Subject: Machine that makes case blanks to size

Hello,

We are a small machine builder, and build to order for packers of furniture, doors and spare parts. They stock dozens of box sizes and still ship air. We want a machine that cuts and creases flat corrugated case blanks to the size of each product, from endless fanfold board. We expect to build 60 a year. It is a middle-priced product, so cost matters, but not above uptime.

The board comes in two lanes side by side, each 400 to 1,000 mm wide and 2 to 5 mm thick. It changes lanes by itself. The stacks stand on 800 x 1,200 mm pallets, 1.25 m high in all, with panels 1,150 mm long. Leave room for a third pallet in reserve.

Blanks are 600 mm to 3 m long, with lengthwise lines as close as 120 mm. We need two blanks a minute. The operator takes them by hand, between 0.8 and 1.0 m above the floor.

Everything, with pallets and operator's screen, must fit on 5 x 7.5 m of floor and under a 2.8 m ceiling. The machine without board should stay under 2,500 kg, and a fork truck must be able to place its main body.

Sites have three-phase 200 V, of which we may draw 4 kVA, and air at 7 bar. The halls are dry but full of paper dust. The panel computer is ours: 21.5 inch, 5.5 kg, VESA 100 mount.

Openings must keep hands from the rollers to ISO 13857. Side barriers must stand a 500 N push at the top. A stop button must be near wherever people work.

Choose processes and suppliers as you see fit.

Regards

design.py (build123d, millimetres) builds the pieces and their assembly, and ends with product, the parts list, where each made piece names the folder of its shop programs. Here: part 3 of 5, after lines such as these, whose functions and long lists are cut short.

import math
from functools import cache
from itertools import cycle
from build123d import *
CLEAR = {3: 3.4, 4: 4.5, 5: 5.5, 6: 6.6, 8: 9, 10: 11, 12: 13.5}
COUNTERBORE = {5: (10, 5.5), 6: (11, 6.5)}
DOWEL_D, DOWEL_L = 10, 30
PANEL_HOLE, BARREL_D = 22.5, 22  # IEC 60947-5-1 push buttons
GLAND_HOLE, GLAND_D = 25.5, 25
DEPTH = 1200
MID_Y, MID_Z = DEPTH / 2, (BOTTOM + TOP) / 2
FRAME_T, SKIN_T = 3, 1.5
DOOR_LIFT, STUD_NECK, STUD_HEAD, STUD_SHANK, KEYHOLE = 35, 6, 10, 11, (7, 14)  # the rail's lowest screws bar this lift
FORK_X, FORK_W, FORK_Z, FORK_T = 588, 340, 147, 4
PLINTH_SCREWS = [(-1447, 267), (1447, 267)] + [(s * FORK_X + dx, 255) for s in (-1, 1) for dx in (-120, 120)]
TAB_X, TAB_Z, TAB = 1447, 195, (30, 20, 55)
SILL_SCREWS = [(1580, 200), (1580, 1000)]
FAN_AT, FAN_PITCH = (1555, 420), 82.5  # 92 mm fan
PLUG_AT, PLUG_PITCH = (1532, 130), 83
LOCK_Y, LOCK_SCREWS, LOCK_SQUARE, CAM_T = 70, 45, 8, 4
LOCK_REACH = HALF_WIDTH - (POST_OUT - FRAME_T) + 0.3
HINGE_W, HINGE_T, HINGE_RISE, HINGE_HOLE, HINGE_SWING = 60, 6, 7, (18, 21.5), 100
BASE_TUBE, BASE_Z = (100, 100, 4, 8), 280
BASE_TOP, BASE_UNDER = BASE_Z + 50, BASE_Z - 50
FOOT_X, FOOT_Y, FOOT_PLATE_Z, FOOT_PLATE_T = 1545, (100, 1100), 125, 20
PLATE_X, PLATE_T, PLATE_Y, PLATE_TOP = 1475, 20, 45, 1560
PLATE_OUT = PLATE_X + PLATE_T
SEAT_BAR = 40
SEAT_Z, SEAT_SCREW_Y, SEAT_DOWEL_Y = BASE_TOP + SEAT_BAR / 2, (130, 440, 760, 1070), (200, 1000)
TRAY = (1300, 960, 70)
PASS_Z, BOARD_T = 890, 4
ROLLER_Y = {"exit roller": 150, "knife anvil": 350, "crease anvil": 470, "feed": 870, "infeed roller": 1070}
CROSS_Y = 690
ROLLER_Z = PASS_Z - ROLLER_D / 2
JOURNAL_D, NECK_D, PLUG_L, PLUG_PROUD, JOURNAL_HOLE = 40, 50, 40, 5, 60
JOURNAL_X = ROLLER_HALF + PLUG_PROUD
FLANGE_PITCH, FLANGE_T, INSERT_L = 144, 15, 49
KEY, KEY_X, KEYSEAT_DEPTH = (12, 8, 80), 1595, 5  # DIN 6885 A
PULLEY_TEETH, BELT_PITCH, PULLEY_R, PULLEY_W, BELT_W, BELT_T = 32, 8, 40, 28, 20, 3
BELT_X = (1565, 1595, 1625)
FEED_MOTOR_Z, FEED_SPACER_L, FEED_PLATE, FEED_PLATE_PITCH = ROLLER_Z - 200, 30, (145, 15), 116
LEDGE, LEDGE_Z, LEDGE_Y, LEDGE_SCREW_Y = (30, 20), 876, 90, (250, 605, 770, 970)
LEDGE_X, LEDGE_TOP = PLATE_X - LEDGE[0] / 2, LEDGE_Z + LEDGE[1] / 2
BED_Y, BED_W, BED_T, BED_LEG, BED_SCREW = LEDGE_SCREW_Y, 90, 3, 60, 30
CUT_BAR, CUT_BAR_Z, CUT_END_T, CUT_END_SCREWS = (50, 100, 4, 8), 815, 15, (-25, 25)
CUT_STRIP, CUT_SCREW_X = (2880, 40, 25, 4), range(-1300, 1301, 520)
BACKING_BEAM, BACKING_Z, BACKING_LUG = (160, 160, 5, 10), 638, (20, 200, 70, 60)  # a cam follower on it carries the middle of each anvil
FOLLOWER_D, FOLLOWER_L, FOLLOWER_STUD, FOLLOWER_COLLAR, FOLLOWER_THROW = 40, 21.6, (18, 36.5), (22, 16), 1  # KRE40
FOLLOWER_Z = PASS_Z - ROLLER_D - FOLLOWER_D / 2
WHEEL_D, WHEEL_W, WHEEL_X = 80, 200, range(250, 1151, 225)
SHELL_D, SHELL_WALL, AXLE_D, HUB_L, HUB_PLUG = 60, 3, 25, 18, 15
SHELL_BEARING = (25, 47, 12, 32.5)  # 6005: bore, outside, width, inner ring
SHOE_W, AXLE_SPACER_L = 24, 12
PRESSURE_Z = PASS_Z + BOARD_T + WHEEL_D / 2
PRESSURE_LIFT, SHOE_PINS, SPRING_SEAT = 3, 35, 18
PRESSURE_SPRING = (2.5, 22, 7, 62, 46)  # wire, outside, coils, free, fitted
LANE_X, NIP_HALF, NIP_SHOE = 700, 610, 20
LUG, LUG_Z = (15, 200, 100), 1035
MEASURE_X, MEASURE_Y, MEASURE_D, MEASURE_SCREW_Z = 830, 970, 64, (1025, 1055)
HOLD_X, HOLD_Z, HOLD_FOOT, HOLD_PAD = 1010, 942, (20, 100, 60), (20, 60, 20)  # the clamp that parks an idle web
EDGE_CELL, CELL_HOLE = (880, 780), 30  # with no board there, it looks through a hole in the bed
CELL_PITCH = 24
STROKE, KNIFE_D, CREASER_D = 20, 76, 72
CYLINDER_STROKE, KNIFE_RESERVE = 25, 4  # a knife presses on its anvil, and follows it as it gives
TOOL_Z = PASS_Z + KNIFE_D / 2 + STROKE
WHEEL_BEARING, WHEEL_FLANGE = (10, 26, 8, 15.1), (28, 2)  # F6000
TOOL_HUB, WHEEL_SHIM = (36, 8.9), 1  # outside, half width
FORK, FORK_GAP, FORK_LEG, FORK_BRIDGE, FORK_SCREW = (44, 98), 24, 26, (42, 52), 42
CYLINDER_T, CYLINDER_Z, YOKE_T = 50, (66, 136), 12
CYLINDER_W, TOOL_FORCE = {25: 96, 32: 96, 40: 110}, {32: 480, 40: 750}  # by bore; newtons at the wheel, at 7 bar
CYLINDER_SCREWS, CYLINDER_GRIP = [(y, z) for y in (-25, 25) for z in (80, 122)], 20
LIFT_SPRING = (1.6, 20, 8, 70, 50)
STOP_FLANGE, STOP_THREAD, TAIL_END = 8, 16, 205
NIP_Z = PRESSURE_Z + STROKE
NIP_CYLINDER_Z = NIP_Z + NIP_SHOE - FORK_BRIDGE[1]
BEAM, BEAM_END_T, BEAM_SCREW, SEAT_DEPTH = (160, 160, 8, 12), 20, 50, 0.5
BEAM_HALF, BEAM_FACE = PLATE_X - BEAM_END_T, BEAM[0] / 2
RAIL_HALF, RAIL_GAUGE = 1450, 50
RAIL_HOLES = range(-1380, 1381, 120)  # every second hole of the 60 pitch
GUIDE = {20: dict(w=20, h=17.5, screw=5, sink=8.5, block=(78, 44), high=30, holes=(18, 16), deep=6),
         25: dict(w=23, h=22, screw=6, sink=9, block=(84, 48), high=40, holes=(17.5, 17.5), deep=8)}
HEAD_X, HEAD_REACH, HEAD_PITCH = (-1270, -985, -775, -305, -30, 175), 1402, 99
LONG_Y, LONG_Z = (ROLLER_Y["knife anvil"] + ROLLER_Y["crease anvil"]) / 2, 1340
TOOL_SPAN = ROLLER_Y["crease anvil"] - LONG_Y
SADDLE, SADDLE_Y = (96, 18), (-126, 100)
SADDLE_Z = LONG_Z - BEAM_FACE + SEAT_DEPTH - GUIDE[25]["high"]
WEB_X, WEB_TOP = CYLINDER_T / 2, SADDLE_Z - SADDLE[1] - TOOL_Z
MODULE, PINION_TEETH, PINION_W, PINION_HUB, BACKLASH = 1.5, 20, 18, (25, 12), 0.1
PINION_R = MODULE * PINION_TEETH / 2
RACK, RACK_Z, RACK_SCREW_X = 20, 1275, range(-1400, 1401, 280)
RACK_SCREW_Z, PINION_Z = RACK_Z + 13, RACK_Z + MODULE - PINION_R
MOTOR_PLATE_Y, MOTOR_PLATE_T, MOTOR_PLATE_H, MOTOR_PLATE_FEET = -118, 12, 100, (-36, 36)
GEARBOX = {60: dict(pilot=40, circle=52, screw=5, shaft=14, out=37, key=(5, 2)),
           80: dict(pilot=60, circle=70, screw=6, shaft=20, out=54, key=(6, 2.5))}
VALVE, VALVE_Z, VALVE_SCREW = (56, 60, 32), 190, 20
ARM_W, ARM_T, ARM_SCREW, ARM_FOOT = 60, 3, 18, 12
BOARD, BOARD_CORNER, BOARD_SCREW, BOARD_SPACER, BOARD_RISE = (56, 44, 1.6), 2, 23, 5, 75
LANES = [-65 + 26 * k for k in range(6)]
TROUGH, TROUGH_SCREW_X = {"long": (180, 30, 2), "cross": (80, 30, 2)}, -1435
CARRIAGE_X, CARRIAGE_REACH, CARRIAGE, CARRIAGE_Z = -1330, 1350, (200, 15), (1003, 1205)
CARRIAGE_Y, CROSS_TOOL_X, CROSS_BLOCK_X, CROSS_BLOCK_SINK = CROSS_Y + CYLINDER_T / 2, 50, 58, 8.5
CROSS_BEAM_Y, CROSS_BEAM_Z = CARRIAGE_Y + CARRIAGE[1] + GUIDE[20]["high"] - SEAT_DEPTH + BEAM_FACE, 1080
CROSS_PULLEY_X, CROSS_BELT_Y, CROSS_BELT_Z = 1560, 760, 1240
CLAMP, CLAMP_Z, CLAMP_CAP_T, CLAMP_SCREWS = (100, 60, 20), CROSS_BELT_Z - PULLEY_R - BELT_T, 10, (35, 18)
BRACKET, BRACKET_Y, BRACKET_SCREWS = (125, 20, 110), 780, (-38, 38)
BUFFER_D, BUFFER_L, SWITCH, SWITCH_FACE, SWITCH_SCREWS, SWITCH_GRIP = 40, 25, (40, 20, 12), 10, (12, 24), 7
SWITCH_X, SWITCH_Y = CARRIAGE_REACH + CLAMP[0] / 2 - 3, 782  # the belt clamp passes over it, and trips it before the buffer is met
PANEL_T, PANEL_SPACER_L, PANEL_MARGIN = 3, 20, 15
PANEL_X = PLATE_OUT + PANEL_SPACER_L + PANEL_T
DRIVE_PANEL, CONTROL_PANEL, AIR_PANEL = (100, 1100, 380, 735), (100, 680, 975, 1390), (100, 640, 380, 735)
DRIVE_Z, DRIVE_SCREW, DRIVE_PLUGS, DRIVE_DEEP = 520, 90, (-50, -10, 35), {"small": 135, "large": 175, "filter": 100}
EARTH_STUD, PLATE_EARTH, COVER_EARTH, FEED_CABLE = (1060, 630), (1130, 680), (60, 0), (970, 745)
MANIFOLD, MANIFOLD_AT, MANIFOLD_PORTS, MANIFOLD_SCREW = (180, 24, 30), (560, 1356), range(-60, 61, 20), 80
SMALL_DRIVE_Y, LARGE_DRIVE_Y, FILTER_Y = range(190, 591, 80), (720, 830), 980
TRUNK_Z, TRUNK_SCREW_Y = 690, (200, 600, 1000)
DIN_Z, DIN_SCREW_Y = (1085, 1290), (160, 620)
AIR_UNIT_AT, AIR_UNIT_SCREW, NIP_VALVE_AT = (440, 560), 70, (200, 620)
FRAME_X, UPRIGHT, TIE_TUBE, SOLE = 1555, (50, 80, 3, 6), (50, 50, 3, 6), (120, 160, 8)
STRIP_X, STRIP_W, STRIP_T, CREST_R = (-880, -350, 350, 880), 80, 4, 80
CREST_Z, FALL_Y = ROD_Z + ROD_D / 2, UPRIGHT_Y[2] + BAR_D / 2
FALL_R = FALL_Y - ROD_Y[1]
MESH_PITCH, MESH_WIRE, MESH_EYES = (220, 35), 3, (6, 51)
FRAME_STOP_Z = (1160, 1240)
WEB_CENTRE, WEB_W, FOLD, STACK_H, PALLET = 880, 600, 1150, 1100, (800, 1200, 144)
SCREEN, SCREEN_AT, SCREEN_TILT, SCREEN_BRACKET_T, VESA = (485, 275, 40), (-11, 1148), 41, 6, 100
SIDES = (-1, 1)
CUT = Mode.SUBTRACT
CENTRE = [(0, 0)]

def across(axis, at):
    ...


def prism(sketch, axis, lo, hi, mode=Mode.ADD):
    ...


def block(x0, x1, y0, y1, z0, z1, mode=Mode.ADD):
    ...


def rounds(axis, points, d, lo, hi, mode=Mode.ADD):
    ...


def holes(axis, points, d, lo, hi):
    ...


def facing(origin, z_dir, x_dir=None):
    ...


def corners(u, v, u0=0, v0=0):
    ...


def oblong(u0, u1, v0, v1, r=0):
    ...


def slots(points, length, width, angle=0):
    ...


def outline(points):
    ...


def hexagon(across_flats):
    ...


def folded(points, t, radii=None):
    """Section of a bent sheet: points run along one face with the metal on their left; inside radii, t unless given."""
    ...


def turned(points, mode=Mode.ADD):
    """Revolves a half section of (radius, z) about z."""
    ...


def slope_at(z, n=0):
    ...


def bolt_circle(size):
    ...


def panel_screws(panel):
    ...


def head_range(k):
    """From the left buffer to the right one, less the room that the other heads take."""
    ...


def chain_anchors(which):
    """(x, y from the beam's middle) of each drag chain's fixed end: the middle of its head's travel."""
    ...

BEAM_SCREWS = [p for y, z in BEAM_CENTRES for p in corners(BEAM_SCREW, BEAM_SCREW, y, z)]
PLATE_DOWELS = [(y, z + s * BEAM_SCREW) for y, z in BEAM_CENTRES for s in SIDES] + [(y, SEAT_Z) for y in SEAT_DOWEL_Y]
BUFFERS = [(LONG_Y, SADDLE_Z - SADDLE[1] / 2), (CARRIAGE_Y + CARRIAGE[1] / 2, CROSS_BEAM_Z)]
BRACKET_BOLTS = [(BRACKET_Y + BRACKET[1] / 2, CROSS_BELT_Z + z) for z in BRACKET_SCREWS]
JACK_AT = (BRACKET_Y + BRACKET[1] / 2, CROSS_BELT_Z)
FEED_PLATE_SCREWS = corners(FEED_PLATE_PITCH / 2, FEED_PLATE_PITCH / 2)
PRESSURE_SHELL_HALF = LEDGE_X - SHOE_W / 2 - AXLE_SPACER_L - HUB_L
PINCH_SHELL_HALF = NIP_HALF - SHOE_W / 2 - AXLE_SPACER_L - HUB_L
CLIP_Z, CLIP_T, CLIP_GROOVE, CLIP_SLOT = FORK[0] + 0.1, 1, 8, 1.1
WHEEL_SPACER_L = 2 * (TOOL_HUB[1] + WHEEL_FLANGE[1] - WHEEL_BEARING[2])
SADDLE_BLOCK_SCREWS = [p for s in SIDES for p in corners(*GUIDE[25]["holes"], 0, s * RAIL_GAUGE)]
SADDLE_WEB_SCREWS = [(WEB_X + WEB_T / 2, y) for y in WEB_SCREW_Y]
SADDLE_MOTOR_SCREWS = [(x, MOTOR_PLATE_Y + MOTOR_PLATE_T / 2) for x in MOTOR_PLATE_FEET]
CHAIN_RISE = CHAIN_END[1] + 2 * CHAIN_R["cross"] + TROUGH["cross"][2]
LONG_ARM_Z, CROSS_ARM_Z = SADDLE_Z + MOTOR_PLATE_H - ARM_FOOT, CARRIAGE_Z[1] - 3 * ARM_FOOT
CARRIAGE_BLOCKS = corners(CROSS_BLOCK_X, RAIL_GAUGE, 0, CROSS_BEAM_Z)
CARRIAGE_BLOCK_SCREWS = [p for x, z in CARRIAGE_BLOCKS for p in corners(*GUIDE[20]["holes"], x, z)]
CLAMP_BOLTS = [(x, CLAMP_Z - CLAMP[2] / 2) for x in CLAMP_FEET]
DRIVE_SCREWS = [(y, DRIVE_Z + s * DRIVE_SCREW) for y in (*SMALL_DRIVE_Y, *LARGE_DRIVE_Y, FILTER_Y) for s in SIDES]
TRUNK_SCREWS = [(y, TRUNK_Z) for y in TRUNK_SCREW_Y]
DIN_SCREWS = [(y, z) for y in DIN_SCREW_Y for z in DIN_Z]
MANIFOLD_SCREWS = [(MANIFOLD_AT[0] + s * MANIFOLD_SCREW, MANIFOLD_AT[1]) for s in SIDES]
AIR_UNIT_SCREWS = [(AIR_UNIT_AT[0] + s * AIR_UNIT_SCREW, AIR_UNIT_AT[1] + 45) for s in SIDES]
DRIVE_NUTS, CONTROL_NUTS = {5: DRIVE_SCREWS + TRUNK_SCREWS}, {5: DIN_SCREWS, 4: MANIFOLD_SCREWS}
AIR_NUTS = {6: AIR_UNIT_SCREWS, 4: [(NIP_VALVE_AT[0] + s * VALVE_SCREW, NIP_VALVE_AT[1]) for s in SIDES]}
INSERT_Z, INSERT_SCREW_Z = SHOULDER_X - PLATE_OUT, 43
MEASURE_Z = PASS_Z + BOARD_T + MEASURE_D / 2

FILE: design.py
def make_lock_body():
    with BuildPart() as part:
        prism(oblong(-16, 16, -62, 62, 8), "Z", 0, 7)
        rounds("Z", CENTRE, BARREL_D, -25, 0)
        block(6.5, 9.5, -5, -2, -31, -25)
        block(-5, -2, 6.5, 9.5, -31, -25)
        holes("Z", CENTRE, 12.1, -25, 7)
        holes("Z", CENTRE, 16.2, 3, 7)
        holes("Z", [(0, s * LOCK_SCREWS) for s in SIDES], 4, 0, 6)
    return part.part


def make_lock_spindle():
    half = LOCK_SQUARE / 2
    with BuildPart() as part:
        rounds("Z", CENTRE, 16, 3.1, 7)
        rounds("Z", CENTRE, 12, -LOCK_REACH, 3.1)
        block(0, 10.5, -2, 2, -30, -25.1)
        block(-half, half, -half, half, 0.3 - LOCK_REACH - CAM_T, -LOCK_REACH)
        block(-5, 5, -1, 1, 4.5, 7, CUT)
        holes("Z", CENTRE, 5, -LOCK_REACH - CAM_T, 12 - LOCK_REACH)
    return part.part


def make_door_stud():
    """Clinched flush into the door before it is painted."""
    r, head, neck, knurl = STUD_NECK / 2, STUD_HEAD / 2, FRAME_T + 0.3, (STUD_SHANK + 0.09) / 2
    with BuildPart() as part:
        turned([(0, -SKIN_T), (knurl, -SKIN_T), (knurl, 0), (r, 0), (r, neck), (head, neck), (head, neck + 2), (0, neck + 2)])
    return part.part


def panel_device(head):
    """Half section of what shows, on a 22 mm barrel with its contact block."""
    with BuildPart() as part:
        turned([(0, -42), (9.5, -42), (9.5, -16), (BARREL_D / 2, -16), (BARREL_D / 2, 0), *head])
    return part.part


def make_stop_button():
    return panel_device([(15, 0), (15, 10), (10, 12), (10, 18), (20, 18), (20, 26), (13, 32), (0, 33)])


def make_push_button():
    return panel_device([(15, 0), (15, 8), (12, 10), (11, 12), (0, 12)])


def make_isolator_handle():
    with BuildPart() as part:
        add(panel_device([(24, 0), (24, 14), (0, 14)]))
        prism(oblong(-32, 32, -32, 32, 5), "Z", 0, 5)
        prism(slots(CENTRE, 54, 12), "Z", 14, 34)
    return part.part


def make_isolator_switch():
    with BuildPart() as part:
        prism(oblong(-26, 26, -28, 28, 3), "Z", 0, 62)
        holes("Z", CENTRE, BARREL_D, 0, 44)
    return part.part


def make_gland():
    with BuildPart() as part:
        turned([(0, -12), (GLAND_D / 2, -12), (GLAND_D / 2, 0), (14, 0), (14, 20), (11, 27), (0, 27)])
        prism(hexagon(30), "Z", 0, 6)
        holes("Z", CENTRE, 16, -12, 27)
    return part.part


def make_grommet(hole, t, bore):
    r = hole / 2
    with BuildPart() as part:
        turned([(bore / 2, -t - 3), (r - 1, -t - 3), (r + 1, -t), (r, -t), (r, 0), (r + 4, 0), (r + 3, 3), (bore / 2, 3)])
    return part.part


def make_plug_hood():
    """Housing and side-entry hood of the plug for the guide frame's cable."""
    with BuildPart() as part:
        prism(oblong(-48, 48, -22, 22, 4), "Z", 0, 5)
        with BuildSketch(Plane.XZ):
            with Locations((0, 31)):
                RectangleRounded(70, 56, 18)
            with Locations((0, 12)):
                Rectangle(60, 20)
        extrude(amount=20, both=True)
        rounds("X", [(0, 34)], 26, -42, 44)
        rounds("X", [(0, 34)], 16, 44, 52)
        holes("Z", [(s * PLUG_PITCH / 2, 0) for s in SIDES], 4, 0, 5)
    return part.part


def make_fan():
    with BuildPart() as part:
        prism(oblong(-46, 46, -46, 46, 5), "Z", 0, 25)
        holes("Z", CENTRE, 86, 0, 25)
        rounds("Z", CENTRE, 34, 0, 25)
        with PolarLocations(30, 7), Locations(Location((0, 0, 12), (35, 0, 0))):
            Box(29, 22, 1.5)
        holes("Z", corners(FAN_PITCH / 2, FAN_PITCH / 2), CLEAR[4], 0, 25)
    return part.part


def make_panel_unit(w, deep, finned=True):
    """A servo drive or filter, upright on two lugs, with its plugs on the front."""
    with BuildPart() as part:
        block(-w / 2, w / 2, -DRIVE_SCREW - 8, DRIVE_SCREW + 8, 0, 3)
        block(-w / 2, w / 2, -75, 75, 3, deep)
        for y in DRIVE_PLUGS:
            block(-9, 9, y - 14, y + 14, deep, deep + 14)
        if finned:
            for z in range(12, 70, 12):
                block(w / 2 - 10, w / 2, -75, 75, z, z + 7, CUT)
        holes("Z", [(0, s * DRIVE_SCREW) for s in SIDES], CLEAR[5], 0, 3)
    return part.part


def make_trunking():
    half = (TRUNK_SCREW_Y[2] - TRUNK_SCREW_Y[0]) / 2
    with BuildPart() as part:
        block(-half - 50, half + 50, -25, 25, 0, 60)
        block(-half - 50, half + 50, -23, 23, 2, 60, CUT)
        prism(slots([(x, 45) for x in range(-420, 421, 40)], 70, 20, 90), "Y", -25, 25, CUT)
        holes("Z", [(x, 0) for x in (-half, 0, half)], CLEAR[5], 0, 2)
    return part.part


def make_din_rail():
    """EN 60715, 35 x 7.5."""
    half = (DIN_SCREW_Y[1] - DIN_SCREW_Y[0]) / 2
    with BuildPart() as part:
        prism(outline([(-17.5, 7.5), (-17.5, 6.5), (-13.5, 6.5), (-13.5, 0), (13.5, 0), (13.5, 6.5), (17.5, 6.5), (17.5, 7.5), (12.5, 7.5), (12.5, 1), (-12.5, 1), (-12.5, 7.5)]), "X", -half - 20, half + 20)
        holes("Z", [(s * half, 0) for s in SIDES], CLEAR[5], 0, 1)
    return part.part


def make_din_module(w, h, deep):
    """Clips over the lips of the rail; terminals lie on the steps above and below its nose."""
    with BuildPart() as part:
        block(-w / 2, w / 2, -h / 2, h / 2, 3, deep - 18)
        block(-w / 2, w / 2, 16 - h / 2, h / 2 - 16, deep - 18, deep)
        block(-w / 2, w / 2, -17, 17, 3, 7.5, CUT)
        block(-w / 2, w / 2, -17.5, 17.5, 6.5, 7.5, CUT)
    return part.part


def make_air_unit():
    """Lockable valve, filter regulator with gauge, dump valve and pressure switch in line, and a regulated branch for the nips; G3/8 ports."""
    with BuildPart() as part:
        block(-110, 110, -22, 56, 0, 4)
        block(-110, 110, -22, 22, 4, 56)
        rounds("Y", [(30, 30)], 44, -110, 62)
        rounds("Y", [(85, 30)], 30, 22, 36)
        block(-55, -15, 22, 78, 14, 46)
        rounds("Z", [(30, 0)], 40, 56, 72)
        holes("Z", [(s * AIR_UNIT_SCREW, 45) for s in SIDES], CLEAR[6], 0, 4)
    return part.part


def make_air_manifold():
    """G1/4 inlet at its end, a push-in outlet for each head."""
    long, w, h = MANIFOLD
    with BuildPart() as part:
        block(-long / 2, long / 2, -w / 2, w / 2, 0, h - 10)
        rounds("Z", [(x, 0) for x in MANIFOLD_PORTS], 12, h - 10, h)
        holes("Z", [(s * MANIFOLD_SCREW, 0) for s in SIDES], CLEAR[4], 0, h)
    return part.part


def make_earth_stud():
    with BuildPart() as part:
        turned([(0, -10), (3, -10), (3, 0), (7, 0), (7, 1.5), (3, 1.5), (3, 14), (0, 14)])
        prism(hexagon(10), "Z", 1.5, 6.5)
    return part.part


def make_stop_station():
    half = (FRAME_STOP_Z[1] - FRAME_STOP_Z[0]) / 2
    with BuildPart() as part:
        block(-15, 15, -half - 8, half + 8, 0, 3)
        prism(oblong(-32, 32, -32, 32, 5), "Z", 0, 55)
        turned([(0, 55), (10, 55), (10, 68), (20, 68), (20, 76), (13, 82), (0, 83)])
        holes("Z", [(0, s * half) for s in SIDES], CLEAR[5], 0, 3)
    return part.part


def make_upright_cap():
    w, deep, wall, r = UPRIGHT
    with BuildPart() as part:
        prism(oblong(-w / 2, w / 2, -deep / 2, deep / 2, r), "Z", -2, 0)
        prism(oblong(wall - w / 2, w / 2 - wall, wall - deep / 2, deep / 2 - wall, r - wall), "Z", -14, -2)
    return part.part


def make_guard_mesh():
    """Welded wire mesh; its wires are drawn square."""
    (dy, dz), wire, (ny, nz) = MESH_PITCH, MESH_WIRE, MESH_EYES
    with BuildPart() as part:
        with GridLocations(dy, 0, ny + 1, 1), Locations((0, 0, wire / 2)):
            Box(wire, nz * dz + wire, wire)
        with GridLocations(0, dz, 1, nz + 1), Locations((0, 0, wire)):
            Box(ny * dy + 2 * wire, wire, wire / 2 + 0.5)
    return part.part


def make_touch_screen():
    w, h, t = SCREEN
    with BuildPart() as part:
        prism(oblong(-w / 2, w / 2, -h / 2, h / 2, 8), "Z", 0, t)
        chamfer(part.edges().group_by(Axis.Z)[0], 7)
        block(14 - w / 2, w / 2 - 14, 14 - h / 2, h / 2 - 14, t - 0.5, t, CUT)
        holes("Z", corners(VESA / 2, VESA / 2), 4, 0, 10)
    return part.part


# ======== What the machine works on
def make_pallet():
    w, long, h = PALLET
    with BuildPart() as part:
        block(-w / 2, w / 2, -long / 2, long / 2, h - 44, h)
        for x in (50 - w / 2, 0, w / 2 - 50):
            block(x - 50, x + 50, -long / 2, long / 2, 0, h - 44)
        for s in SIDES:
            block(-w / 2, w / 2, s * 72, s * 455, 22, h - 44, CUT)
    return part.part


STACK_TOP = PALLET[2] + STACK_H


def make_threaded_stack(end_y):
    """A fanfold stack with its web led over the guide strips into the machine; the limp web is drawn rigid."""
    y = FALL_Y + STRIP_T
    path = [(end_y, PASS_Z), slope_at(PASS_Z, STRIP_T), slope_at(CREST_Z + STRIP_T, STRIP_T), (y, CREST_Z + STRIP_T), (y, STACK_TOP)]
    with BuildPart() as part:
        prism(folded(path, BOARD_T, [250, CREST_R + STRIP_T, FALL_R + STRIP_T]), "X", -WEB_W / 2, WEB_W / 2)
        block(-WEB_W / 2, WEB_W / 2, y, y + FOLD, PALLET[2], STACK_TOP)
    return part.part


def make_spare_stack():
    with BuildPart() as part:
        block(-PALLET[0] / 2, PALLET[0] / 2, -FOLD / 2, FOLD / 2, 0, STACK_H)
    return part.part


BLANK_Y = (45, CROSS_Y - 8)


def make_blank():
    """A slotted case blank with its glue tab, just cut off."""
    half, scores = WEB_W / 2, [x + WEB_CENTRE for x in HEAD_X[1:3]]
    with BuildPart() as part:
        block(-half, half, *BLANK_Y, 0, BOARD_T)
        for x, edge in zip(scores, (-half, half)):
            block(x - 3, x + 3, *BLANK_Y, (KNIFE_D - CREASER_D) / 2, BOARD_T, CUT)
            block(edge, x, BLANK_Y[0], BLANK_Y[0] + 35, 0, BOARD_T, CUT)
            for y in (260, 380, 560):
                block(edge, x, y - 3, y + 3, 0, BOARD_T, CUT)
    return part.part


# ======== Where each copy goes, and in which order
PLACES, BODIES, JOINS, JOINTS, STOPS, LOOPS, COUPLES, DRIVES, SPRINGS, TOOLS = {}, {"frame": []}, [], [], [], [], [], [], [], []
UP, DOWN, FRONT, BACK, LEFT, RIGHT = (0, 0, 1), (0, 0, -1), (0, -1, 0), (0, 1, 0), (-1, 0, 0), (1, 0, 0)
FACES = [Location(), Location((0, DEPTH, 0), (0, 0, 180))]  # the cabinet's front, and its back


def at(axis, level, points):
    return [across(axis, level).from_local_coords(p) for p in points]


def turned_by(place, way):
    return tuple((place * Pos(*way)).position - place.position)


def numbers(vector):
    return [round(v, 4) for v in vector]


class Stage:
    """Steps of assembly for one body, given in a frame of their own."""

    def __init__(self, frame=Location(), body="frame"):
        self.frame, self.body, self.steps = frame, body, []

    def point(self, *point):
        return numbers((self.frame * Pos(*point)).position)

    def way(self, way):
        return numbers(turned_by(self.frame, way))

    def put(self, piece, place, body=None):
        PLACES.setdefault(piece, []).append(self.frame * place)
        BODIES.setdefault(body or self.body, []).append(name := f"{piece}-{len(PLACES[piece])}")
        return name

    def step(self, names, way=None, travel=80, **how):
        self.steps.append({"put": names, **({"from": self.way(way), "travel": travel} if way else {}), **how})
        return names

    def fit(self, piece, places, way=None, travel=80, body=None, join=None, **how):
        """Copies that go in together; join: what each is joined to (one copy for all, or one each), and how."""
        names = [self.put(piece, place, body) for place in (places if isinstance(places, list) else [places])]
        for others in join[:-1] if join else ():
            JOINS.extend([a, b, join[-1]] for a, b in zip(names, others if isinstance(others, list) else [others] * len(names)))
        self.step(names, way, travel, **how)
        return names if isinstance(places, list) else names[0]

    def unit(self, fixed, moving, place, body, way=None, travel=80, spin=0, on=None):
        """The fixed and the moving part of a bought unit."""
        return self.step([self.put(fixed, place, on), self.put(moving, place * Rot(0, 0, spin), body)], way, travel)

    def screws(self, piece, points, way, body=None, travel=None):
        return self.fit(piece, [facing(p, way) for p in points], way, travel or int(piece.rpartition("x")[2]) + 4, body)

    def rivet_nuts(self, piece, host, points, way):
        self.fit(piece, [facing(p, way) for p in points], way, 15, join=(host, "crimp"))

    def take(self, name, stage, way=None, travel=200, **how):
        """A group that was built aside."""
        self.steps.append({"group": name, "steps": stage.steps})
        self.step(["@" + name], way, travel, **how)

    def joint(self, name, kind, point, axis, on=None, **more):
        JOINTS.append({"name": name, "type": kind, "on": on or self.body, "moves": name, "at": self.point(*point), "axis": self.way(axis), **more})


def stop(joint, *ends):
    STOPS.extend({"joint": joint, "at": value, "between": list(pair)} for value, pair in ends)


def drive(joint, by, rated, peak, speed):
    DRIVES.append({"joint": joint, "by": by, "rated": rated, "peak": peak, "speed": speed, "brake": False})


def base():
    st = Stage()
    y = FRAME_T + BASE_TUBE[0] / 2
    left = st.fit("End beam", Location((-FOOT_X, MID_Y, BASE_Z), (0, 0, 180)))
    beams = st.fit("Base beam", [f * Pos(0, y, BASE_Z) for f in FACES], RIGHT, join=(left, "weld"))
    right = st.fit("End beam", Pos(FOOT_X, MID_Y, BASE_Z), RIGHT, join=(*beams, "weld"))
    feet = [(s * FOOT_X, v) for s in SIDES for v in FOOT_Y]
    legs = st.fit("Leg", [Pos(x, v, FOOT_PLATE_Z + FOOT_PLATE_T) for x, v in feet], DOWN, join=([left, left, right, right], "weld"))
    st.fit("Foot plate", [Pos(x, v, FOOT_PLATE_Z) for x, v in feet], DOWN, join=(legs, "weld"))
    st.fit("Fork channel", [Pos(s * FORK_X, MID_Y, BASE_UNDER) for s in SIDES], DOWN, 150, join=(*beams, "weld"))
    st.fit("Plinth tab", [f * Pos(s * TAB_X, FRAME_T, BASE_UNDER) for f in FACES for s in SIDES], DOWN, 150, join=([b for b in beams for _ in SIDES], "weld"))
    seats = st.fit("Seat bar", [Pos(s * (PLATE_X - SEAT_BAR / 2), MID_Y, SEAT_Z) for s in SIDES], UP, join=(*beams, "weld"))
    for face, beam_name in zip(FACES, beams):
        st.rivet_nuts("Long rivet nut M6", beam_name, [(face * Pos(p)).position for p in at("Y", FRAME_T, PLINTH_SCREWS)], turned_by(face, FRONT))
    for s, beam_name in zip(SIDES, (left, right)):
        st.rivet_nuts("Long rivet nut M6", beam_name, [(s * x, v, BASE_TOP) for x, v in SILL_SCREWS], UP)
    for k, (x, v) in enumerate(feet):
        foot = Stage(Pos(x, v, 0))
        foot.fit("Levelling foot", Pos())
        foot.fit("Thin nut M20", Pos(0, 0, FOOT_PLATE_Z - 10), UP, 100)
        st.take(f"foot {k + 1}", foot, DOWN, 100)
    return st, seats


def roller(name):
    """Tube with its two journals; the left one takes the pulleys."""
    st = Stage(Pos(0, ROLLER_Y[name], ROLLER_Z), name)
    tube = st.fit("Anvil tube" if "anvil" in name else "Roller core", Pos())
    left = st.fit("Drive journal", facing((-JOURNAL_X, 0, 0), LEFT, FRONT), LEFT, join=(tube, "weld"))
    st.fit("Idle journal", facing((JOURNAL_X, 0, 0), RIGHT, UP), RIGHT, join=(tube, "weld"))
    if "anvil" not in name:
        st.fit("Roller cover", Pos(), RIGHT, 3000, join=(tube, "glue"))
    st.joint(name, "hinge", (0, 0, 0), RIGHT, "frame")
    return st, left


def wheeled_shell(st, kind, half, wheels_x, body):
    """A tube with polyurethane wheels, on two bearings about a fixed axle."""
    shell = st.fit(f"{kind} shell", Pos(), body=body)
    ends = [facing((s * half, 0, 0), (s, 0, 0)) for s in SIDES]
    hubs = [st.fit("Shell hub", end, (s, 0, 0), 30, body, join=(shell, "weld")) for s, end in zip(SIDES, ends)]
    wheels = st.fit("Pressure wheel", [Pos(x, 0, 0) for x in wheels_x], RIGHT, 2 * half + 50, body, join=(shell, "glue"))
    st.fit(f"{kind} axle", Pos(), RIGHT, 2 * half + 150)
    for s, end, hub in zip(SIDES, ends, hubs):
        outer, _ = st.unit("Shell bearing outer ring", "Shell bearing inner ring", end * Pos(0, 0, HUB_L - SHELL_BEARING[2]), st.body, (s, 0, 0), on=body)
        JOINS.append([outer, hub, "press"])
        st.fit("Axle spacer", end * Pos(0, 0, HUB_L), (s, 0, 0))
    st.joint(body, "hinge", (0, 0, 0), RIGHT)
    x = half + HUB_L + AXLE_SPACER_L + SHOE_W / 2
    shoes = [st.fit("Pressure shoe" if kind == "Pressure" else "Nip shoe", Pos(s * x, 0, 0), (s, 0, 0), 50) for s in SIDES]
    st.screws("Set screw M6x6", [(s * x, 0, AXLE_D / 2 + 6) for s in SIDES], UP)
    return shoes, wheels


def pressure_roller(bed, name, y, ledge):
    body = f"{name} pressure"
    st = Stage(Pos(0, y, PRESSURE_Z), body)
    shoes, _ = wheeled_shell(st, "Pressure", PRESSURE_SHELL_HALF, [s * x for s in SIDES for x in WHEEL_X], f"{body} roller")
    bed.take(body, st, UP, 150)
    pins, seat = corners(LEDGE_X, SHOE_PINS, 0, y), LEDGE_TOP + SPRING_SEAT
    springs = bed.fit("Pressure spring", [Pos(x, v, seat) for x, v in pins], UP, 120)
    sleeves = bed.fit("Spring sleeve", [Pos(x, v, seat + PRESSURE_LIFT) for x, v in pins], UP, 120)
    bed.fit("Shoulder screw", [Pos(x, v, LEDGE_TOP) for x, v in pins], UP, 120)
    SPRINGS.extend({"copy": c, "from": [body, [x, v, seat]], "to": ["frame", [x, v, seat + PRESSURE_SPRING[4]]]} for c, (x, v) in zip(springs, pins))
    st.joint(body, "slide", (0, 0, 0), UP, "frame", range=[-BOARD_T, PRESSURE_LIFT])
    stop(body, (-BOARD_T, (shoes[0], ledge)), (PRESSURE_LIFT, (shoes[0], sleeves[0])))


def cylinder_screws(host, place, travel=None):
    points = [(place * Pos(CYLINDER_T / 2 - CYLINDER_GRIP, y, z)).position for y, z in CYLINDER_SCREWS]
    host.screws("Cap screw M6x30", points, turned_by(place, LEFT), travel=travel)


def tool(host, name, place, wheel, bore, way):
    """Guided cylinder with its depth stop and lift spring, fork and wheel."""
    st, spin = Stage(host.frame * place, name), f"{name} wheel"
    case, rod = st.unit(f"Cylinder {bore}", f"Cylinder {bore} rod", Pos(), name, on=host.body)
    top = CYLINDER_Z[1]
    spring = st.fit("Lift spring", Pos(0, 0, top), UP, body=host.body)
    knife = wheel == "Knife"
    sleeve_nut = st.fit("Knife stop" if knife else "Depth stop", Pos(0, 0, top + STROKE + KNIFE_RESERVE * knife), UP)
    st.fit("Thin nut M8", Pos(0, 0, top + LIFT_SPRING[4] + STOP_FLANGE), UP, 30)
    fork = st.fit("Fork", Pos(), DOWN, 30)
    st.screws("Cap screw M6x20", [(0, s * FORK_SCREW, FORK_BRIDGE[0]) for s in SIDES], DOWN)
    hub, face = Stage(st.frame * facing((0, 0, 0), RIGHT), name), TOOL_HUB[1] + WHEEL_FLANGE[1]
    disc = hub.fit(wheel, Pos(), body=spin)
    for side, outward in ((Rot(0, 0, 0), UP), (Rot(180, 0, 0), DOWN)):
        outer, _ = hub.unit("Wheel bearing outer ring", "Wheel bearing inner ring", side * Pos(0, 0, face - WHEEL_BEARING[2]), name, outward, 30, on=spin)
        JOINS.append([outer, disc, "press"])
        hub.fit("Wheel shim", side * Pos(0, 0, face), outward, 20)
        if outward == UP:
            hub.fit("Wheel spacer", Pos(0, 0, -WHEEL_SPACER_L / 2), DOWN, 30)
    st.take(spin, hub, DOWN, 70)
    pin = facing((-FORK[0] / 2, 0, 0), RIGHT, UP)
    st.fit("Wheel pin", pin, LEFT, 55)
    st.fit("Pin clip", pin * Pos(0, 0, CLIP_Z + 0.05), DOWN, 25, join=(f"Wheel pin-{len(PLACES['Wheel pin'])}", "snap"))
    host.take(name, st, way, 100)
    cylinder_screws(host, place)
    st.joint(name, "slide", (0, 0, top), DOWN, host.body, range=[0, STROKE])
    st.joint(spin, "hinge", (0, 0, 0), RIGHT)
    anvil = "Cut strip-1" if host.body == "cross" else "Anvil tube-1"
    stop(name, (0, (rod, case)), (STROKE, (disc, anvil) if knife else (sleeve_nut, case)))
    drive(name, [case, rod], TOOL_FORCE[bore], TOOL_FORCE[bore], 200)
    SPRINGS.append({"copy": spring, "from": [host.body, st.point(0, 0, top)], "to": [name, st.point(0, 0, top + LIFT_SPRING[4])]})
    if knife:
        TOOLS.append({"on": fork, "at": st.point(0, 0, -KNIFE_D / 2), "payload_kg": 0})


def valves(st, place, way):
    st.fit("Valve block", place, way, 60)
    st.screws("Cap screw M4x25", [(place * Pos(s * VALVE_SCREW, 0, 16)).position for s in SIDES], way)


def chain_arm_on(host, name, piece, place, lane_y, rise, drop=0):
    """The arm with the head's board and the drag chain's last link."""
    st, board_y = Stage(host.frame * place, host.body), -ARM_T - BOARD_SPACER
    posts = [(s * BOARD_SCREW, BOARD_RISE) for s in SIDES]
    st.fit(piece, Pos())
    st.fit("Board spacer", [facing(p, FRONT) for p in at("Y", -ARM_T, posts)], FRONT, 20)
    st.fit("Head board", facing((0, board_y, BOARD_RISE), FRONT, RIGHT), FRONT, 20)
    st.screws("Cap screw M3x10", at("Y", board_y - BOARD[2], posts), FRONT)
    if drop:
        st.fit("Panel spacer", Pos(0, lane_y, rise - drop), DOWN, 40)
    st.fit("Chain end", Location((0, lane_y, rise - drop), (180, 0, 0)), DOWN, 40)
    st.screws(f"Button screw M5x{drop + 10}", [(0, lane_y, rise - drop - 2)], DOWN)
    st.fit("Nut M5", Pos(0, lane_y, rise + ARM_T), UP, 15)
    host.take(f"{name} arm", st, UP, 450)
    host.screws("Cap screw M5x12", [(place * Pos(s * ARM_SCREW, -ARM_T, 0)).position for s in SIDES], FRONT)


def tube_with_ends(st, piece, place):
    tube = st.fit(piece, place)
    for s in SIDES:
        st.fit("Beam end", Location((s * BEAM_HALF, 0, 0), (0, 0, 90 - 90 * s)), (s, 0, 0), join=(tube, "weld"))
    return tube

def backing_beam():
    """Under the two anvils, with a cam follower for each."""
    st, face = Stage(Pos(0, LONG_Y, BACKING_Z)), -FOLLOWER_L / 2
    tube = tube_with_ends(st, "Backing beam", Pos())
    st.fit("Backing lug", Pos(face, 0, BEAM_FACE), UP, 100, join=(tube, "weld"))
    for s, name in zip(SIDES, ("knife follower", "crease follower")):
        y, z = s * TOOL_SPAN, FOLLOWER_Z - BACKING_Z
        st.unit("Follower stud", "Follower roller", facing((face, y, z), RIGHT, (0, -s, 0)), name, RIGHT, 50)
        st.fit("Follower nut", facing((face - BACKING_LUG[0], y, z), LEFT, BACK), LEFT, 30)
        st.joint(name, "hinge", (0, y, z), RIGHT)
    return st


def beam(st, which, size, place):
    """Tube with its end plates, rails and chain trough."""
    tube = tube_with_ends(st, f"{which.title()} beam", place)
    if which == "cross":
        reach = NIP_HALF + CYLINDER_T / 2 + LUG[0] / 2
        st.fit("Nip lug", [Pos(s * LANE_X + k * reach, BEAM_FACE, LUG_Z - CROSS_BEAM_Z) for s in SIDES for k in SIDES], BACK, join=(tube, "weld"))
    g, rails = GUIDE[size], [place * Location((0, s * RAIL_GAUGE, SEAT_DEPTH - BEAM_FACE), (180, 0, 0)) for s in SIDES]
    way = DOWN if which == "long" else FRONT
    st.fit(f"Rail {size}", rails, way)
    st.screws("Cap screw M6x20" if size == 25 else "Cap screw M5x16", [(r * Pos(x, 0, g["h"] - g["sink"])).position for r in rails for x in RAIL_HOLES], way)
    floor = BEAM_FACE + TROUGH[which][2]
    st.fit(f"{which.title()} trough", Pos(0, 0, BEAM_FACE), UP)
    st.screws("Button screw M5x10", [(TROUGH_SCREW_X, 0, floor)], UP)
    st.fit("Chain end", [Pos(x, y, floor) for x, y in chain_anchors(which)], UP)
    st.screws("Button screw M5x12", at("Z", floor + 2, chain_anchors(which)), UP)


def long_beam():
    st = Stage(Pos(0, LONG_Y, LONG_Z))
    beam(st, "long", 25, Pos())
    rack = st.fit("Rack", Pos(0, -BEAM_FACE, RACK_Z - LONG_Z), FRONT)
    st.screws("Button screw M5x30", [(x, -BEAM_FACE - RACK, RACK_SCREW_Z - LONG_Z) for x in RACK_SCREW_X], FRONT)
    for k, x in reversed(list(enumerate(HEAD_X))):
        name = f"head {k + 1}"
        head = Stage(Pos(x, LONG_Y, 0), name)
        saddle = head.fit("Saddle", Pos(0, 0, SADDLE_Z))
        head.fit("Guide block 25", [Location((0, s * RAIL_GAUGE, SADDLE_Z + GUIDE[25]["high"]), (180, 0, 0)) for s in SIDES], UP, 50)
        head.screws("Cap screw M6x25", at("Z", SADDLE_Z - SADDLE[1], SADDLE_BLOCK_SCREWS), DOWN)
        head.fit("Head web", Pos(WEB_X, 0, TOOL_Z), DOWN, 50)
        head.screws("Cap screw M6x25", at("Z", SADDLE_Z - COUNTERBORE[6][1], SADDLE_WEB_SCREWS), UP)
        head.fit("Head bumper", facing((SADDLE[0] / 2, 70, SADDLE_Z - SADDLE[1] / 2), LEFT), RIGHT, 20, join=(saddle, "glue"))
        valves(head, facing((WEB_X, 0, TOOL_Z + VALVE_Z), LEFT, BACK), LEFT)
        tool(head, f"{name} knife", Pos(0, -TOOL_SPAN, TOOL_Z), "Knife", 40, LEFT)
        tool(head, f"{name} creaser", Pos(0, TOOL_SPAN, TOOL_Z), "Creaser", 32, LEFT)
        st.take(name, head, LEFT, x + PLATE_X + 100)

        motor, spin = Stage(head.frame, name), f"{name} pinion"
        face, turn = facing((0, MOTOR_PLATE_Y, PINION_Z), BACK, LEFT), 90 - math.degrees(x / PINION_R)
        motor.fit("Head motor plate", Pos(0, MOTOR_PLATE_Y, SADDLE_Z))
        by = motor.unit("Head gearmotor", "Head gearmotor shaft", face, spin, FRONT, 50, turn)
        motor.screws("Button screw M5x20", [(face * Pos(u, v, MOTOR_PLATE_T)).position for u, v in bolt_circle(60)], BACK)
        gear = Stage(head.frame * face * Pos(0, 0, GEARBOX[60]["out"] - PINION_W) * Rot(0, 0, turn), spin)
        pinion = gear.fit("Pinion", Pos())
        gear.screws("Set screw M5x5", [(0, GEARBOX[60]["shaft"] / 2 + 5, -PINION_HUB[1] / 2)], BACK)
        motor.take(spin, gear, BACK, 50)
        head.steps = st.steps
        head.take(f"{name} drive", motor, FRONT, 100)
        head.screws("Cap screw M6x30", at("Z", SADDLE_Z - SADDLE[1], SADDLE_MOTOR_SCREWS), DOWN)
        chain_arm_on(head, name, "Long chain arm", Pos(0, MOTOR_PLATE_Y, LONG_ARM_Z), LANES[k] - MOTOR_PLATE_Y, LONG_Z + BEAM_FACE + CHAIN_RISE - LONG_ARM_Z, PANEL_SPACER_L)

        # The heads share the rails: each reaches the ends of its range once its neighbours have made way
        head.joint(name, "slide", (0, 0, SADDLE_Z), RIGHT, "frame", range=[end - x for end in head_range(k)])
        head.joint(spin, "hinge", (0, MOTOR_PLATE_Y, PINION_Z), BACK)
        COUPLES.append({"follows": spin, "drive": name, "ratio": -math.degrees(1 / PINION_R), "between": [pinion, rack]})
        drive(name, by, 200, 600, 500)  # 0.64 N m x 5 x 0.95 on a radius of 15
    return st


def web_clamp(host, s):
    """Holds an idle web on the bed. It shares the nip's valve, and lifts when the nip comes down."""
    name = ("left" if s < 0 else "right") + " clamp"
    place = Location((s * HOLD_X, CROSS_BEAM_Y + BEAM_FACE + CYLINDER_T / 2, HOLD_Z), (0, 0, -90))
    st, yoke = Stage(place, name), FORK_BRIDGE[1] - STROKE
    case, rod = st.step([st.put("Cylinder 25", Pos(), "frame"), st.put("Cylinder 25 rod", Pos(0, 0, -STROKE))])
    foot = st.fit("Hold foot", Pos(0, 0, yoke), DOWN, 30)
    st.screws("Cap screw M6x70", [(0, k * FORK_SCREW, yoke - HOLD_FOOT[2]) for k in SIDES], DOWN)
    st.fit("Hold pad", Pos(0, 0, yoke - HOLD_FOOT[2]), DOWN, 20, join=(foot, "glue"))
    host.take(name, st, BACK, 250)
    cylinder_screws(host, place)
    st.joint(name, "slide", (0, 0, CYLINDER_Z[0]), DOWN, "frame", range=[-STROKE, CYLINDER_STROKE - STROKE])
    stop(name, (-STROKE, (rod, case)), (CYLINDER_STROKE - STROKE, (rod, case)))
    drive(name, [case, rod], 245, 340, 100)  # at 5 and at 7 bar


def lane(st, s):
    """Clamp, pinch roller on its two cylinders, measuring wheel and edge cell of one lane."""
    web_clamp(st, s)
    name, y = ("left" if s < 0 else "right") + " nip", ROLLER_Y["infeed roller"]
    for k in SIDES:
        place = Location((s * LANE_X + k * NIP_HALF, y, NIP_CYLINDER_Z), (0, 0, 90 - 90 * k))
        case, rod = st.unit("Cylinder 25", "Cylinder 25 rod", place, name, BACK, 150)
        cylinder_screws(st, place, 100)
    pinch = Stage(Pos(s * LANE_X, y, NIP_Z), name)
    _, wheels = wheeled_shell(pinch, "Pinch", PINCH_SHELL_HALF, [x - LANE_X for x in WHEEL_X], f"{name} roller")
    st.take(name, pinch, DOWN, 100)
    st.screws("Cap screw M6x50", at("Z", NIP_Z - NIP_SHOE, corners(NIP_HALF, FORK_SCREW, s * LANE_X, y)), DOWN, name)
    pinch.joint(name, "slide", (0, 0, 0), DOWN, "frame", range=[0, STROKE + BOARD_T])
    stop(name, (0, (rod, case)), (STROKE + BOARD_T, (wheels[0], "Roller cover-3")))
    drive(name, [case, rod], 490, 680, 100)  # both cylinders, at 5 and at 7 bar
    wheel = name.replace("nip", "measuring wheel")
    st.unit("Measuring arm", "Measuring wheel", Pos(s * MEASURE_X, MEASURE_Y, MEASURE_Z), wheel, DOWN, 200)
    st.screws("Cap screw M6x16", [(s * MEASURE_X, CROSS_BEAM_Y + BEAM_FACE + 6, z) for z in MEASURE_SCREW_Z], BACK)
    st.joint(wheel, "hinge", (s * MEASURE_X, MEASURE_Y, MEASURE_Z), RIGHT)
    photocell(st, (s * EDGE_CELL[0], EDGE_CELL[1], CROSS_BEAM_Z - BEAM_FACE))


def photocell(st, point, way=DOWN):
    place = facing(point, way, RIGHT)
    st.fit("Photocell", place, way, 40)
    st.screws("Cap screw M4x30", [(place * Pos(s * CELL_PITCH / 2, 0, 20)).position for s in SIDES], way)


def cross_beam():
    st = Stage(Pos(0, CROSS_BEAM_Y, CROSS_BEAM_Z))
    beam(st, "cross", 20, Rot(-90, 0, 0))
    st.frame = Location()
    for s in SIDES:
        lane(st, s)
        place = Location((s * SWITCH_X, SWITCH_Y, CROSS_BEAM_Z + BEAM_FACE), (0, 0, 90 - 90 * s))
        st.fit("Overtravel switch", place, UP, 60)
        st.screws("Button screw M4x12", [(place * Pos(x, 0, SWITCH_GRIP)).position for x in SWITCH_SCREWS], UP)
    head, back = Stage(Pos(CARRIAGE_X, 0, 0), "cross"), CARRIAGE_Y + CARRIAGE[1]
    plate = head.fit("Carriage plate", Pos(0, CARRIAGE_Y, TOOL_Z))
    head.fit("Guide block 20", [Location((x, back + GUIDE[20]["high"], z), (90, 0, 0)) for x, z in CARRIAGE_BLOCKS], BACK, 50)
    head.screws("Cap screw M5x12", at("Y", CARRIAGE_Y + CROSS_BLOCK_SINK, CARRIAGE_BLOCK_SCREWS), FRONT)
    clamp = head.fit("Clamp base", Pos(0, CROSS_BELT_Y, CLAMP_Z), BACK)
    head.screws("Cap screw M6x20", at("Y", CARRIAGE_Y + COUNTERBORE[6][1], CLAMP_BOLTS), FRONT)
    valves(head, facing((0, CARRIAGE_Y, TOOL_Z + VALVE_Z - 20), FRONT, RIGHT), FRONT)
    tool(head, "cross knife", Location((-CROSS_TOOL_X, CROSS_Y, TOOL_Z), (0, 0, 90)), "Knife", 32, FRONT)
    tool(head, "cross creaser", Location((CROSS_TOOL_X, CROSS_Y, TOOL_Z), (0, 0, 90)), "Creaser", 32, FRONT)
    st.take("cross head", head, LEFT, 300)
    head.joint("cross", "slide", (0, back, CROSS_BEAM_Z), RIGHT, "frame", range=[s * CARRIAGE_REACH - CARRIAGE_X for s in SIDES])
    return st, head, plate, clamp


def pulley(st, piece, place, bore, way, body):
    name = st.fit(piece, place, way, 120, body)
    length = 16 if bore == JOURNAL_D else 20
    st.screws(f"Set screw M6x{length}", [(place * Pos(0, bore / 2 + length, 0)).position], turned_by(place, BACK), body, 30)
    return name


def feed_drive(st, journals):
    """Motor to feed roller, and on from roller to roller, all 1 : 1."""
    y = ROLLER_Y["feed"]
    face, bolts = facing((-PLATE_OUT - FEED_SPACER_L, y, FEED_MOTOR_Z), LEFT, FRONT), [(y + u, FEED_MOTOR_Z + v) for u, v in FEED_PLATE_SCREWS]
    unit = Stage(face)
    unit.fit("Feed motor plate", Rot(0, 0, 0))
    by = unit.unit("Feed gearmotor", "Feed gearmotor shaft", Pos(), "feed motor", DOWN, 70, 180)
    unit.screws("Cap screw M6x25", at("Z", FEED_PLATE[1], bolt_circle(80)), UP)
    st.fit("Motor spacer", [facing(p, LEFT) for p in at("X", -PLATE_OUT, bolts)], LEFT, 150)
    st.take("feed gearmotor", unit, LEFT, 400)
    x = -PLATE_OUT - FEED_SPACER_L - FEED_PLATE[1]
    st.fit("Washer M8", [facing(p, LEFT) for p in at("X", x, bolts)], LEFT, 120)
    st.screws("Cap screw M8x60", at("X", x - 1.6, bolts), LEFT)
    st.joint("feed motor", "hinge", (x, y, FEED_MOTOR_Z), RIGHT)
    centre = {name: (v, ROLLER_Z) for name, v in ROLLER_Y.items()} | {"feed motor": (y, FEED_MOTOR_Z)}
    for name, journal_name in journals.items():
        st.fit("Key", facing((-KEY_X, ROLLER_Y[name] - JOURNAL_D / 2 + KEYSEAT_DEPTH, ROLLER_Z), LEFT, FRONT), FRONT, 30, name, join=(journal_name, "press"))
    stages = [(0, "feed motor", "feed"), (0, "knife anvil", "crease anvil"), (1, "crease anvil", "feed"), (1, "exit roller", "knife anvil"), (2, "infeed roller", "feed")]
    for plane, follower, driver in stages:
        x = -BELT_X[plane]
        wheels = [pulley(st, "Motor pulley", facing((x, *centre[n]), LEFT, BACK), GEARBOX[80]["shaft"], LEFT, n) if n == "feed motor"
                  else pulley(st, "Roller pulley", facing((x, *centre[n]), LEFT, FRONT), JOURNAL_D, LEFT, n) for n in (follower, driver)]
        a, b = (Vector(x, *centre[n]) for n in (follower, driver))
        belt = st.fit(f"Belt {2 * round((b - a).length) + PULLEY_TEETH * BELT_PITCH}", facing(a, LEFT, b - a), in_place="wound")
        COUPLES.append({"follows": follower, "drive": driver, "between": wheels, "belt": belt})
    drive("feed", by, 57, 110, 900)  # 3.18 N m x 20 x 0.9; 150 rpm is 47 m/min


def cross_drive(st, head, plate, clamp):
    back = BRACKET_Y + BRACKET[1]
    for s in SIDES:
        unit, x = Stage(), s * CROSS_PULLEY_X
        unit.fit("Drive bracket" if s < 0 else "Idler bracket", Location((s * PLATE_OUT, BRACKET_Y, CROSS_BELT_Z), (0, 90 - 90 * s, 0)))
        if s < 0:
            face = facing((x, back, CROSS_BELT_Z), FRONT, RIGHT)
            by = unit.unit("Cross gearmotor", "Cross gearmotor shaft", face, "cross motor", BACK, 70)
            unit.screws("Button screw M6x30", [(face * Pos(u, v, BRACKET[1])).position for u, v in bolt_circle(80)], FRONT)
            driver = pulley(unit, "Motor pulley", facing((x, CROSS_BELT_Y, CROSS_BELT_Z), FRONT, RIGHT), GEARBOX[80]["shaft"], FRONT, "cross motor")
        else:
            _, idler = unit.unit("Idler hub", "Idler wheel", facing((x, CROSS_BELT_Y, CROSS_BELT_Z), BACK, RIGHT), "cross idler", FRONT)
            unit.screws("Cap screw M12x70", [(x, CROSS_BELT_Y - PULLEY_W / 2 - 2.1, CROSS_BELT_Z)], FRONT)
            unit.fit("Washer M12", facing((x, back, CROSS_BELT_Z), BACK), BACK, 30)
            unit.fit("Nut M12", facing((x, back + 2.5, CROSS_BELT_Z), BACK), BACK, 30)
        st.take("cross motor" if s < 0 else "cross idler", unit, (s, 0, 0), 200)
        st.screws("Cap screw M8x35", at("X", s * PLATE_X, BRACKET_BOLTS), (-s, 0, 0))
        st.joint("cross motor" if s < 0 else "cross idler", "hinge", (x, CROSS_BELT_Y, CROSS_BELT_Z), BACK)
    jack = Stage()  # pushes the idler's bolt outward to tension the belt
    jack.screws("Hex screw M8x90", [(CROSS_PULLEY_X - 6 - 90, *JACK_AT)], LEFT)
    jack.fit("Thin nut M8", facing((PLATE_X, *JACK_AT), LEFT), RIGHT, 100)
    st.take("jack screw", jack, LEFT, 110)
    belt = st.fit("Cross belt", facing((-CROSS_PULLEY_X, CROSS_BELT_Y, CROSS_BELT_Z), BACK, RIGHT), in_place="threaded")
    head.steps = st.steps
    head.fit("Clamp cap", Pos(0, CROSS_BELT_Y, CLAMP_Z + BELT_T), path=[[0, 0, 12], [0, -150, 0], [0, 0, 500]])
    head.screws("Cap screw M5x25", at("Z", CLAMP_Z + BELT_T + CLAMP_CAP_T, corners(*CLAMP_SCREWS, 0, CROSS_BELT_Y)), UP)
    chain_arm_on(head, "cross", "Cross chain arm", Pos(0, CARRIAGE_Y, CROSS_ARM_Z), CROSS_BEAM_Y - CARRIAGE_Y, CROSS_BEAM_Z + BEAM_FACE + CHAIN_RISE - CROSS_ARM_Z)
    COUPLES.append({"follows": "cross motor", "drive": "cross", "ratio": -360 / (PULLEY_TEETH * BELT_PITCH), "between": [driver, clamp], "belt": belt})
    COUPLES.append({"follows": "cross idler", "drive": "cross motor", "between": [idler, driver], "belt": belt})
    drive("cross", by, 275, 820, 1500)  # 2.39 N m x 5 x 0.95 on a radius of 40.7
    buffers = [st.fit("Buffer", [facing(p, (-s, 0, 0)) for p in at("X", s * PLATE_X, BUFFERS)], (-s, 0, 0), 18) for s in SIDES]
    stop("cross", *[(s * CARRIAGE_REACH - CARRIAGE_X, (plate, pair[1])) for s, pair in zip(SIDES, buffers)])


def mechanism():
    st, seats = base()

    def plate(s):
        name = st.fit("Left side plate" if s < 0 else "Right side plate", Pos(s * (PLATE_X + PLATE_T / 2) - PLATE_T / 2, 0, 0), (s, 0, 0), 250)
        st.screws("Cap screw M12x40", [(s * PLATE_OUT, y, SEAT_Z) for y in SEAT_SCREW_Y], (s, 0, 0))
        st.fit("Dowel", [facing((s * (PLATE_X - DOWEL_L / 2), y, SEAT_Z), (s, 0, 0)) for y in SEAT_DOWEL_Y], (s, 0, 0), 50, join=(name, seats[s > 0], "press"))
        return name

    plates, journals = [plate(-1)], {}
    for name in ROLLER_Y:
        unit, journals[name] = roller(name)
        st.take(name, unit, RIGHT, 250)
    plates.append(plate(1))
    for s in SIDES:
        way = (s, 0, 0)
        for name, y in ROLLER_Y.items():
            place = facing((s * PLATE_OUT, y, ROLLER_Z), way, UP)
            st.unit("Flange bearing", "Flange bearing insert", place, name, way, 170, -90)
            st.screws("Set screw M8x8", [(place * Pos(JOURNAL_D / 2 + 8, 0, INSERT_SCREW_Z)).position], UP, name)
        ears = [(y, ROLLER_Z + k * FLANGE_PITCH / 2) for y in ROLLER_Y.values() for k in SIDES]  # their holes leave 2 each way to tension the belts
        st.fit("Washer M12", [facing(p, way) for p in at("X", s * (PLATE_OUT + FLANGE_T), ears)], way, 60)
        st.screws("Cap screw M12x35", at("X", s * (PLATE_OUT + FLANGE_T + 2.5), ears), way)
        st.fit("Earth stud", facing((s * PLATE_OUT, *PLATE_EARTH), way), way, 30)

    bar = Stage(Pos(0, CROSS_Y, CUT_BAR_Z))
    tube = bar.fit("Cut bar", Pos())
    for s in SIDES:
        bar.fit("Cut bar end", Location((s * (PLATE_X - CUT_END_T), 0, 0), (0, 0, 90 - 90 * s)), (s, 0, 0), join=(tube, "weld"))
    bar.fit("Cut strip", Pos(0, 0, CUT_BAR[1] / 2), UP)
    bar.screws("Cap screw M8x16", [(x, 0, CUT_BAR[1] / 2 - CUT_BAR[2]) for x in CUT_SCREW_X], DOWN, travel=CUT_BAR[1] + 20)
    st.take("cut bar", bar, UP, 850)
    for s in SIDES:
        st.screws("Cap screw M10x35", [(s * PLATE_OUT, CROSS_Y, CUT_BAR_Z + z) for z in CUT_END_SCREWS], (s, 0, 0))

    bed = Stage()  # built on the bench, where a driver has room at its screws
    ledges = bed.fit("Ledge", [Pos(s * LEDGE_X, MID_Y, LEDGE_Z) for s in SIDES])
    bed.fit("Bed plate", [Pos(0, y, LEDGE_TOP) for y in BED_Y], UP)
    bed.screws("Button screw M5x12", at("Z", LEDGE_TOP + BED_T, [p for y in BED_Y for p in corners(LEDGE_X, BED_SCREW, 0, y)]), UP)
    pressure_roller(bed, "exit", ROLLER_Y["exit roller"], ledges[0])
    pressure_roller(bed, "feed", ROLLER_Y["feed"], ledges[0])
    st.take("bed", bed, UP, 750)
    for s in SIDES:
        st.screws("Cap screw M8x35", [(s * PLATE_OUT, y, LEDGE_Z) for y in LEDGE_SCREW_Y], (s, 0, 0))

    cross, head, carriage, clamp = cross_beam()
    st.take("cross beam", cross, UP, 750)
    st.take("long beam", long_beam(), UP, 750)
    st.take("backing beam", backing_beam(), path=[[0, 0, -20], [0, -700, 0]])
    for s, name in zip(SIDES, plates):
        st.screws("Cap screw M12x35", at("X", s * PLATE_OUT, BEAM_SCREWS), (s, 0, 0))
        plates_there = [f"Beam end-{k + (s > 0)}" for k in (3, 3, 1, 1, 5, 5)]
        st.fit("Dowel", [facing(p, (s, 0, 0)) for p in at("X", s * (PLATE_X - DOWEL_L / 2), PLATE_DOWELS[:6])], (s, 0, 0), 50, join=(name, plates_there, "press"))
    feed_drive(st, journals)
    cross_drive(st, head, carriage, clamp)
    st.fit("Scrap tray", [Pos(s * (TRAY[0] / 2 + 10), MID_Y, BASE_TOP) for s in SIDES], join=("Base beam-1", "Base beam-2", "rests"), path=[[0, 0, 90], [0, -1200, 0]])
    return st


# Modules on the two rails: name, width, height, depth
DIN_ROWS = [[("Main breaker", 54, 85, 75), ("Control breaker", 18, 85, 75), ("Control breaker", 18, 85, 75), ("Contactor", 45, 80, 95), ("Contactor", 45, 80, 95),
             ("Power supply", 60, 125, 125), ("Terminal strip", 150, 60, 50)],
            [("Motion controller", 130, 100, 90), ("IO station", 160, 100, 75), ("Safety relay", 23, 100, 115), ("Terminal strip", 150, 60, 50)]]
DIN_SIZES = {name: size for row in DIN_ROWS for name, *size in row}
DIN_AT = {}


def panel_with_nuts(piece, s, nuts):
    st = Stage()
    panel = st.fit(piece, Pos(s * (PANEL_X - PANEL_T / 2) - PANEL_T / 2, 0, 0))
    for d, points in nuts.items():
        st.rivet_nuts(f"Rivet nut M{d}", panel, at("X", s * PANEL_X, points), (s, 0, 0))
    return st


def earth_stud(st, place, wall):
    st.fit("Earth stud", place, turned_by(place, UP), 30)
    st.fit("Nut M6", place * Pos(0, 0, -wall) * Rot(180, 0, 0), turned_by(place, DOWN), 20)


def panel_on(machine, name, s, panel, stage):
    points = panel_screws(panel)
    machine.fit("Panel spacer", [facing(p, (s, 0, 0)) for p in at("X", s * PLATE_OUT, points)], (s, 0, 0), 160)
    machine.take(name, stage, (s, 0, 0), 200)
    machine.screws("Cap screw M6x35", at("X", s * PANEL_X, points), (s, 0, 0))


def electrics(machine):
    on_panel = lambda y, z: facing((PANEL_X, y, z), RIGHT, BACK)
    st = panel_with_nuts("Drive panel", 1, DRIVE_NUTS)
    for piece, row in (("Head servo drive", SMALL_DRIVE_Y), ("Main servo drive", LARGE_DRIVE_Y), ("Line filter", [FILTER_Y])):
        st.fit(piece, [on_panel(y, DRIVE_Z) for y in row], RIGHT, 200)
    st.screws("Button screw M5x12", at("X", PANEL_X + 3, DRIVE_SCREWS), RIGHT)
    st.fit("Trunking", on_panel(TRUNK_SCREW_Y[1], TRUNK_Z), RIGHT, 200)
    st.screws("Button screw M5x12", at("X", PANEL_X + 2, TRUNK_SCREWS), RIGHT)
    earth_stud(st, on_panel(*EARTH_STUD), PANEL_T)
    panel_on(machine, "drive panel", 1, DRIVE_PANEL, st)

    st = panel_with_nuts("Control panel", 1, CONTROL_NUTS)
    rails = st.fit("DIN rail", [on_panel(sum(DIN_SCREW_Y) / 2, z) for z in DIN_Z], RIGHT, 30)
    st.screws("Button screw M5x12", at("X", PANEL_X + 1, DIN_SCREWS), RIGHT)
    for rail, z, row in zip(rails, DIN_Z, DIN_ROWS):
        y = DIN_SCREW_Y[0] - 15
        for piece, w, _, _ in row:
            DIN_AT[st.fit(piece, on_panel(y + w / 2, z), RIGHT, 30, join=(rail, "snap"))] = (y + w / 2, z)
            y += w + 4
    st.fit("Air manifold", on_panel(*MANIFOLD_AT), RIGHT, 60)
    st.screws("Cap screw M4x30", at("X", PANEL_X + MANIFOLD[2] - 10, MANIFOLD_SCREWS), RIGHT)
    panel_on(machine, "control panel", 1, CONTROL_PANEL, st)

    st = panel_with_nuts("Air panel", -1, AIR_NUTS)
    st.fit("Air unit", facing((-PANEL_X, *AIR_UNIT_AT), LEFT, FRONT), LEFT, 100)
    st.screws("Button screw M6x16", at("X", -PANEL_X - 4, AIR_UNIT_SCREWS), LEFT)
    valves(st, facing((-PANEL_X, *NIP_VALVE_AT), LEFT, FRONT), LEFT)
    panel_on(machine, "air panel", -1, AIR_PANEL, st)


def panel_fitting(st, piece, place, wall, nut="Button nut"):
    """A button, handle or gland through a sheet, with its nut behind."""
    st.fit(piece, place, turned_by(place, UP), 60)
    st.fit(nut, place * Pos(0, 0, -wall) * Rot(180, 0, 0), turned_by(place, DOWN), 50)


def leaf_screws(st, places, k, length, way, body):
    """Two screws in one half of each hinge or tab: 16 long into rivet nuts, 14 into slot nuts."""
    st.screws(f"Black screw M6x{length}", [(p * Pos(s * HINGE_HOLE[0], k * HINGE_HOLE[1], HINGE_T)).position for p in places for s in SIDES], way, body)


def hinges(st, places, body, way):
    """Gives the last pair of leaves."""
    for place in places:
        pair = st.unit("Hinge fixed leaf", "Hinge moving leaf", place, body, way, 40)
    leaf_screws(st, places, 1, 16, way, "frame")
    leaf_screws(st, places, -1, 14 if body == "window" else 16, way, body)
    return pair
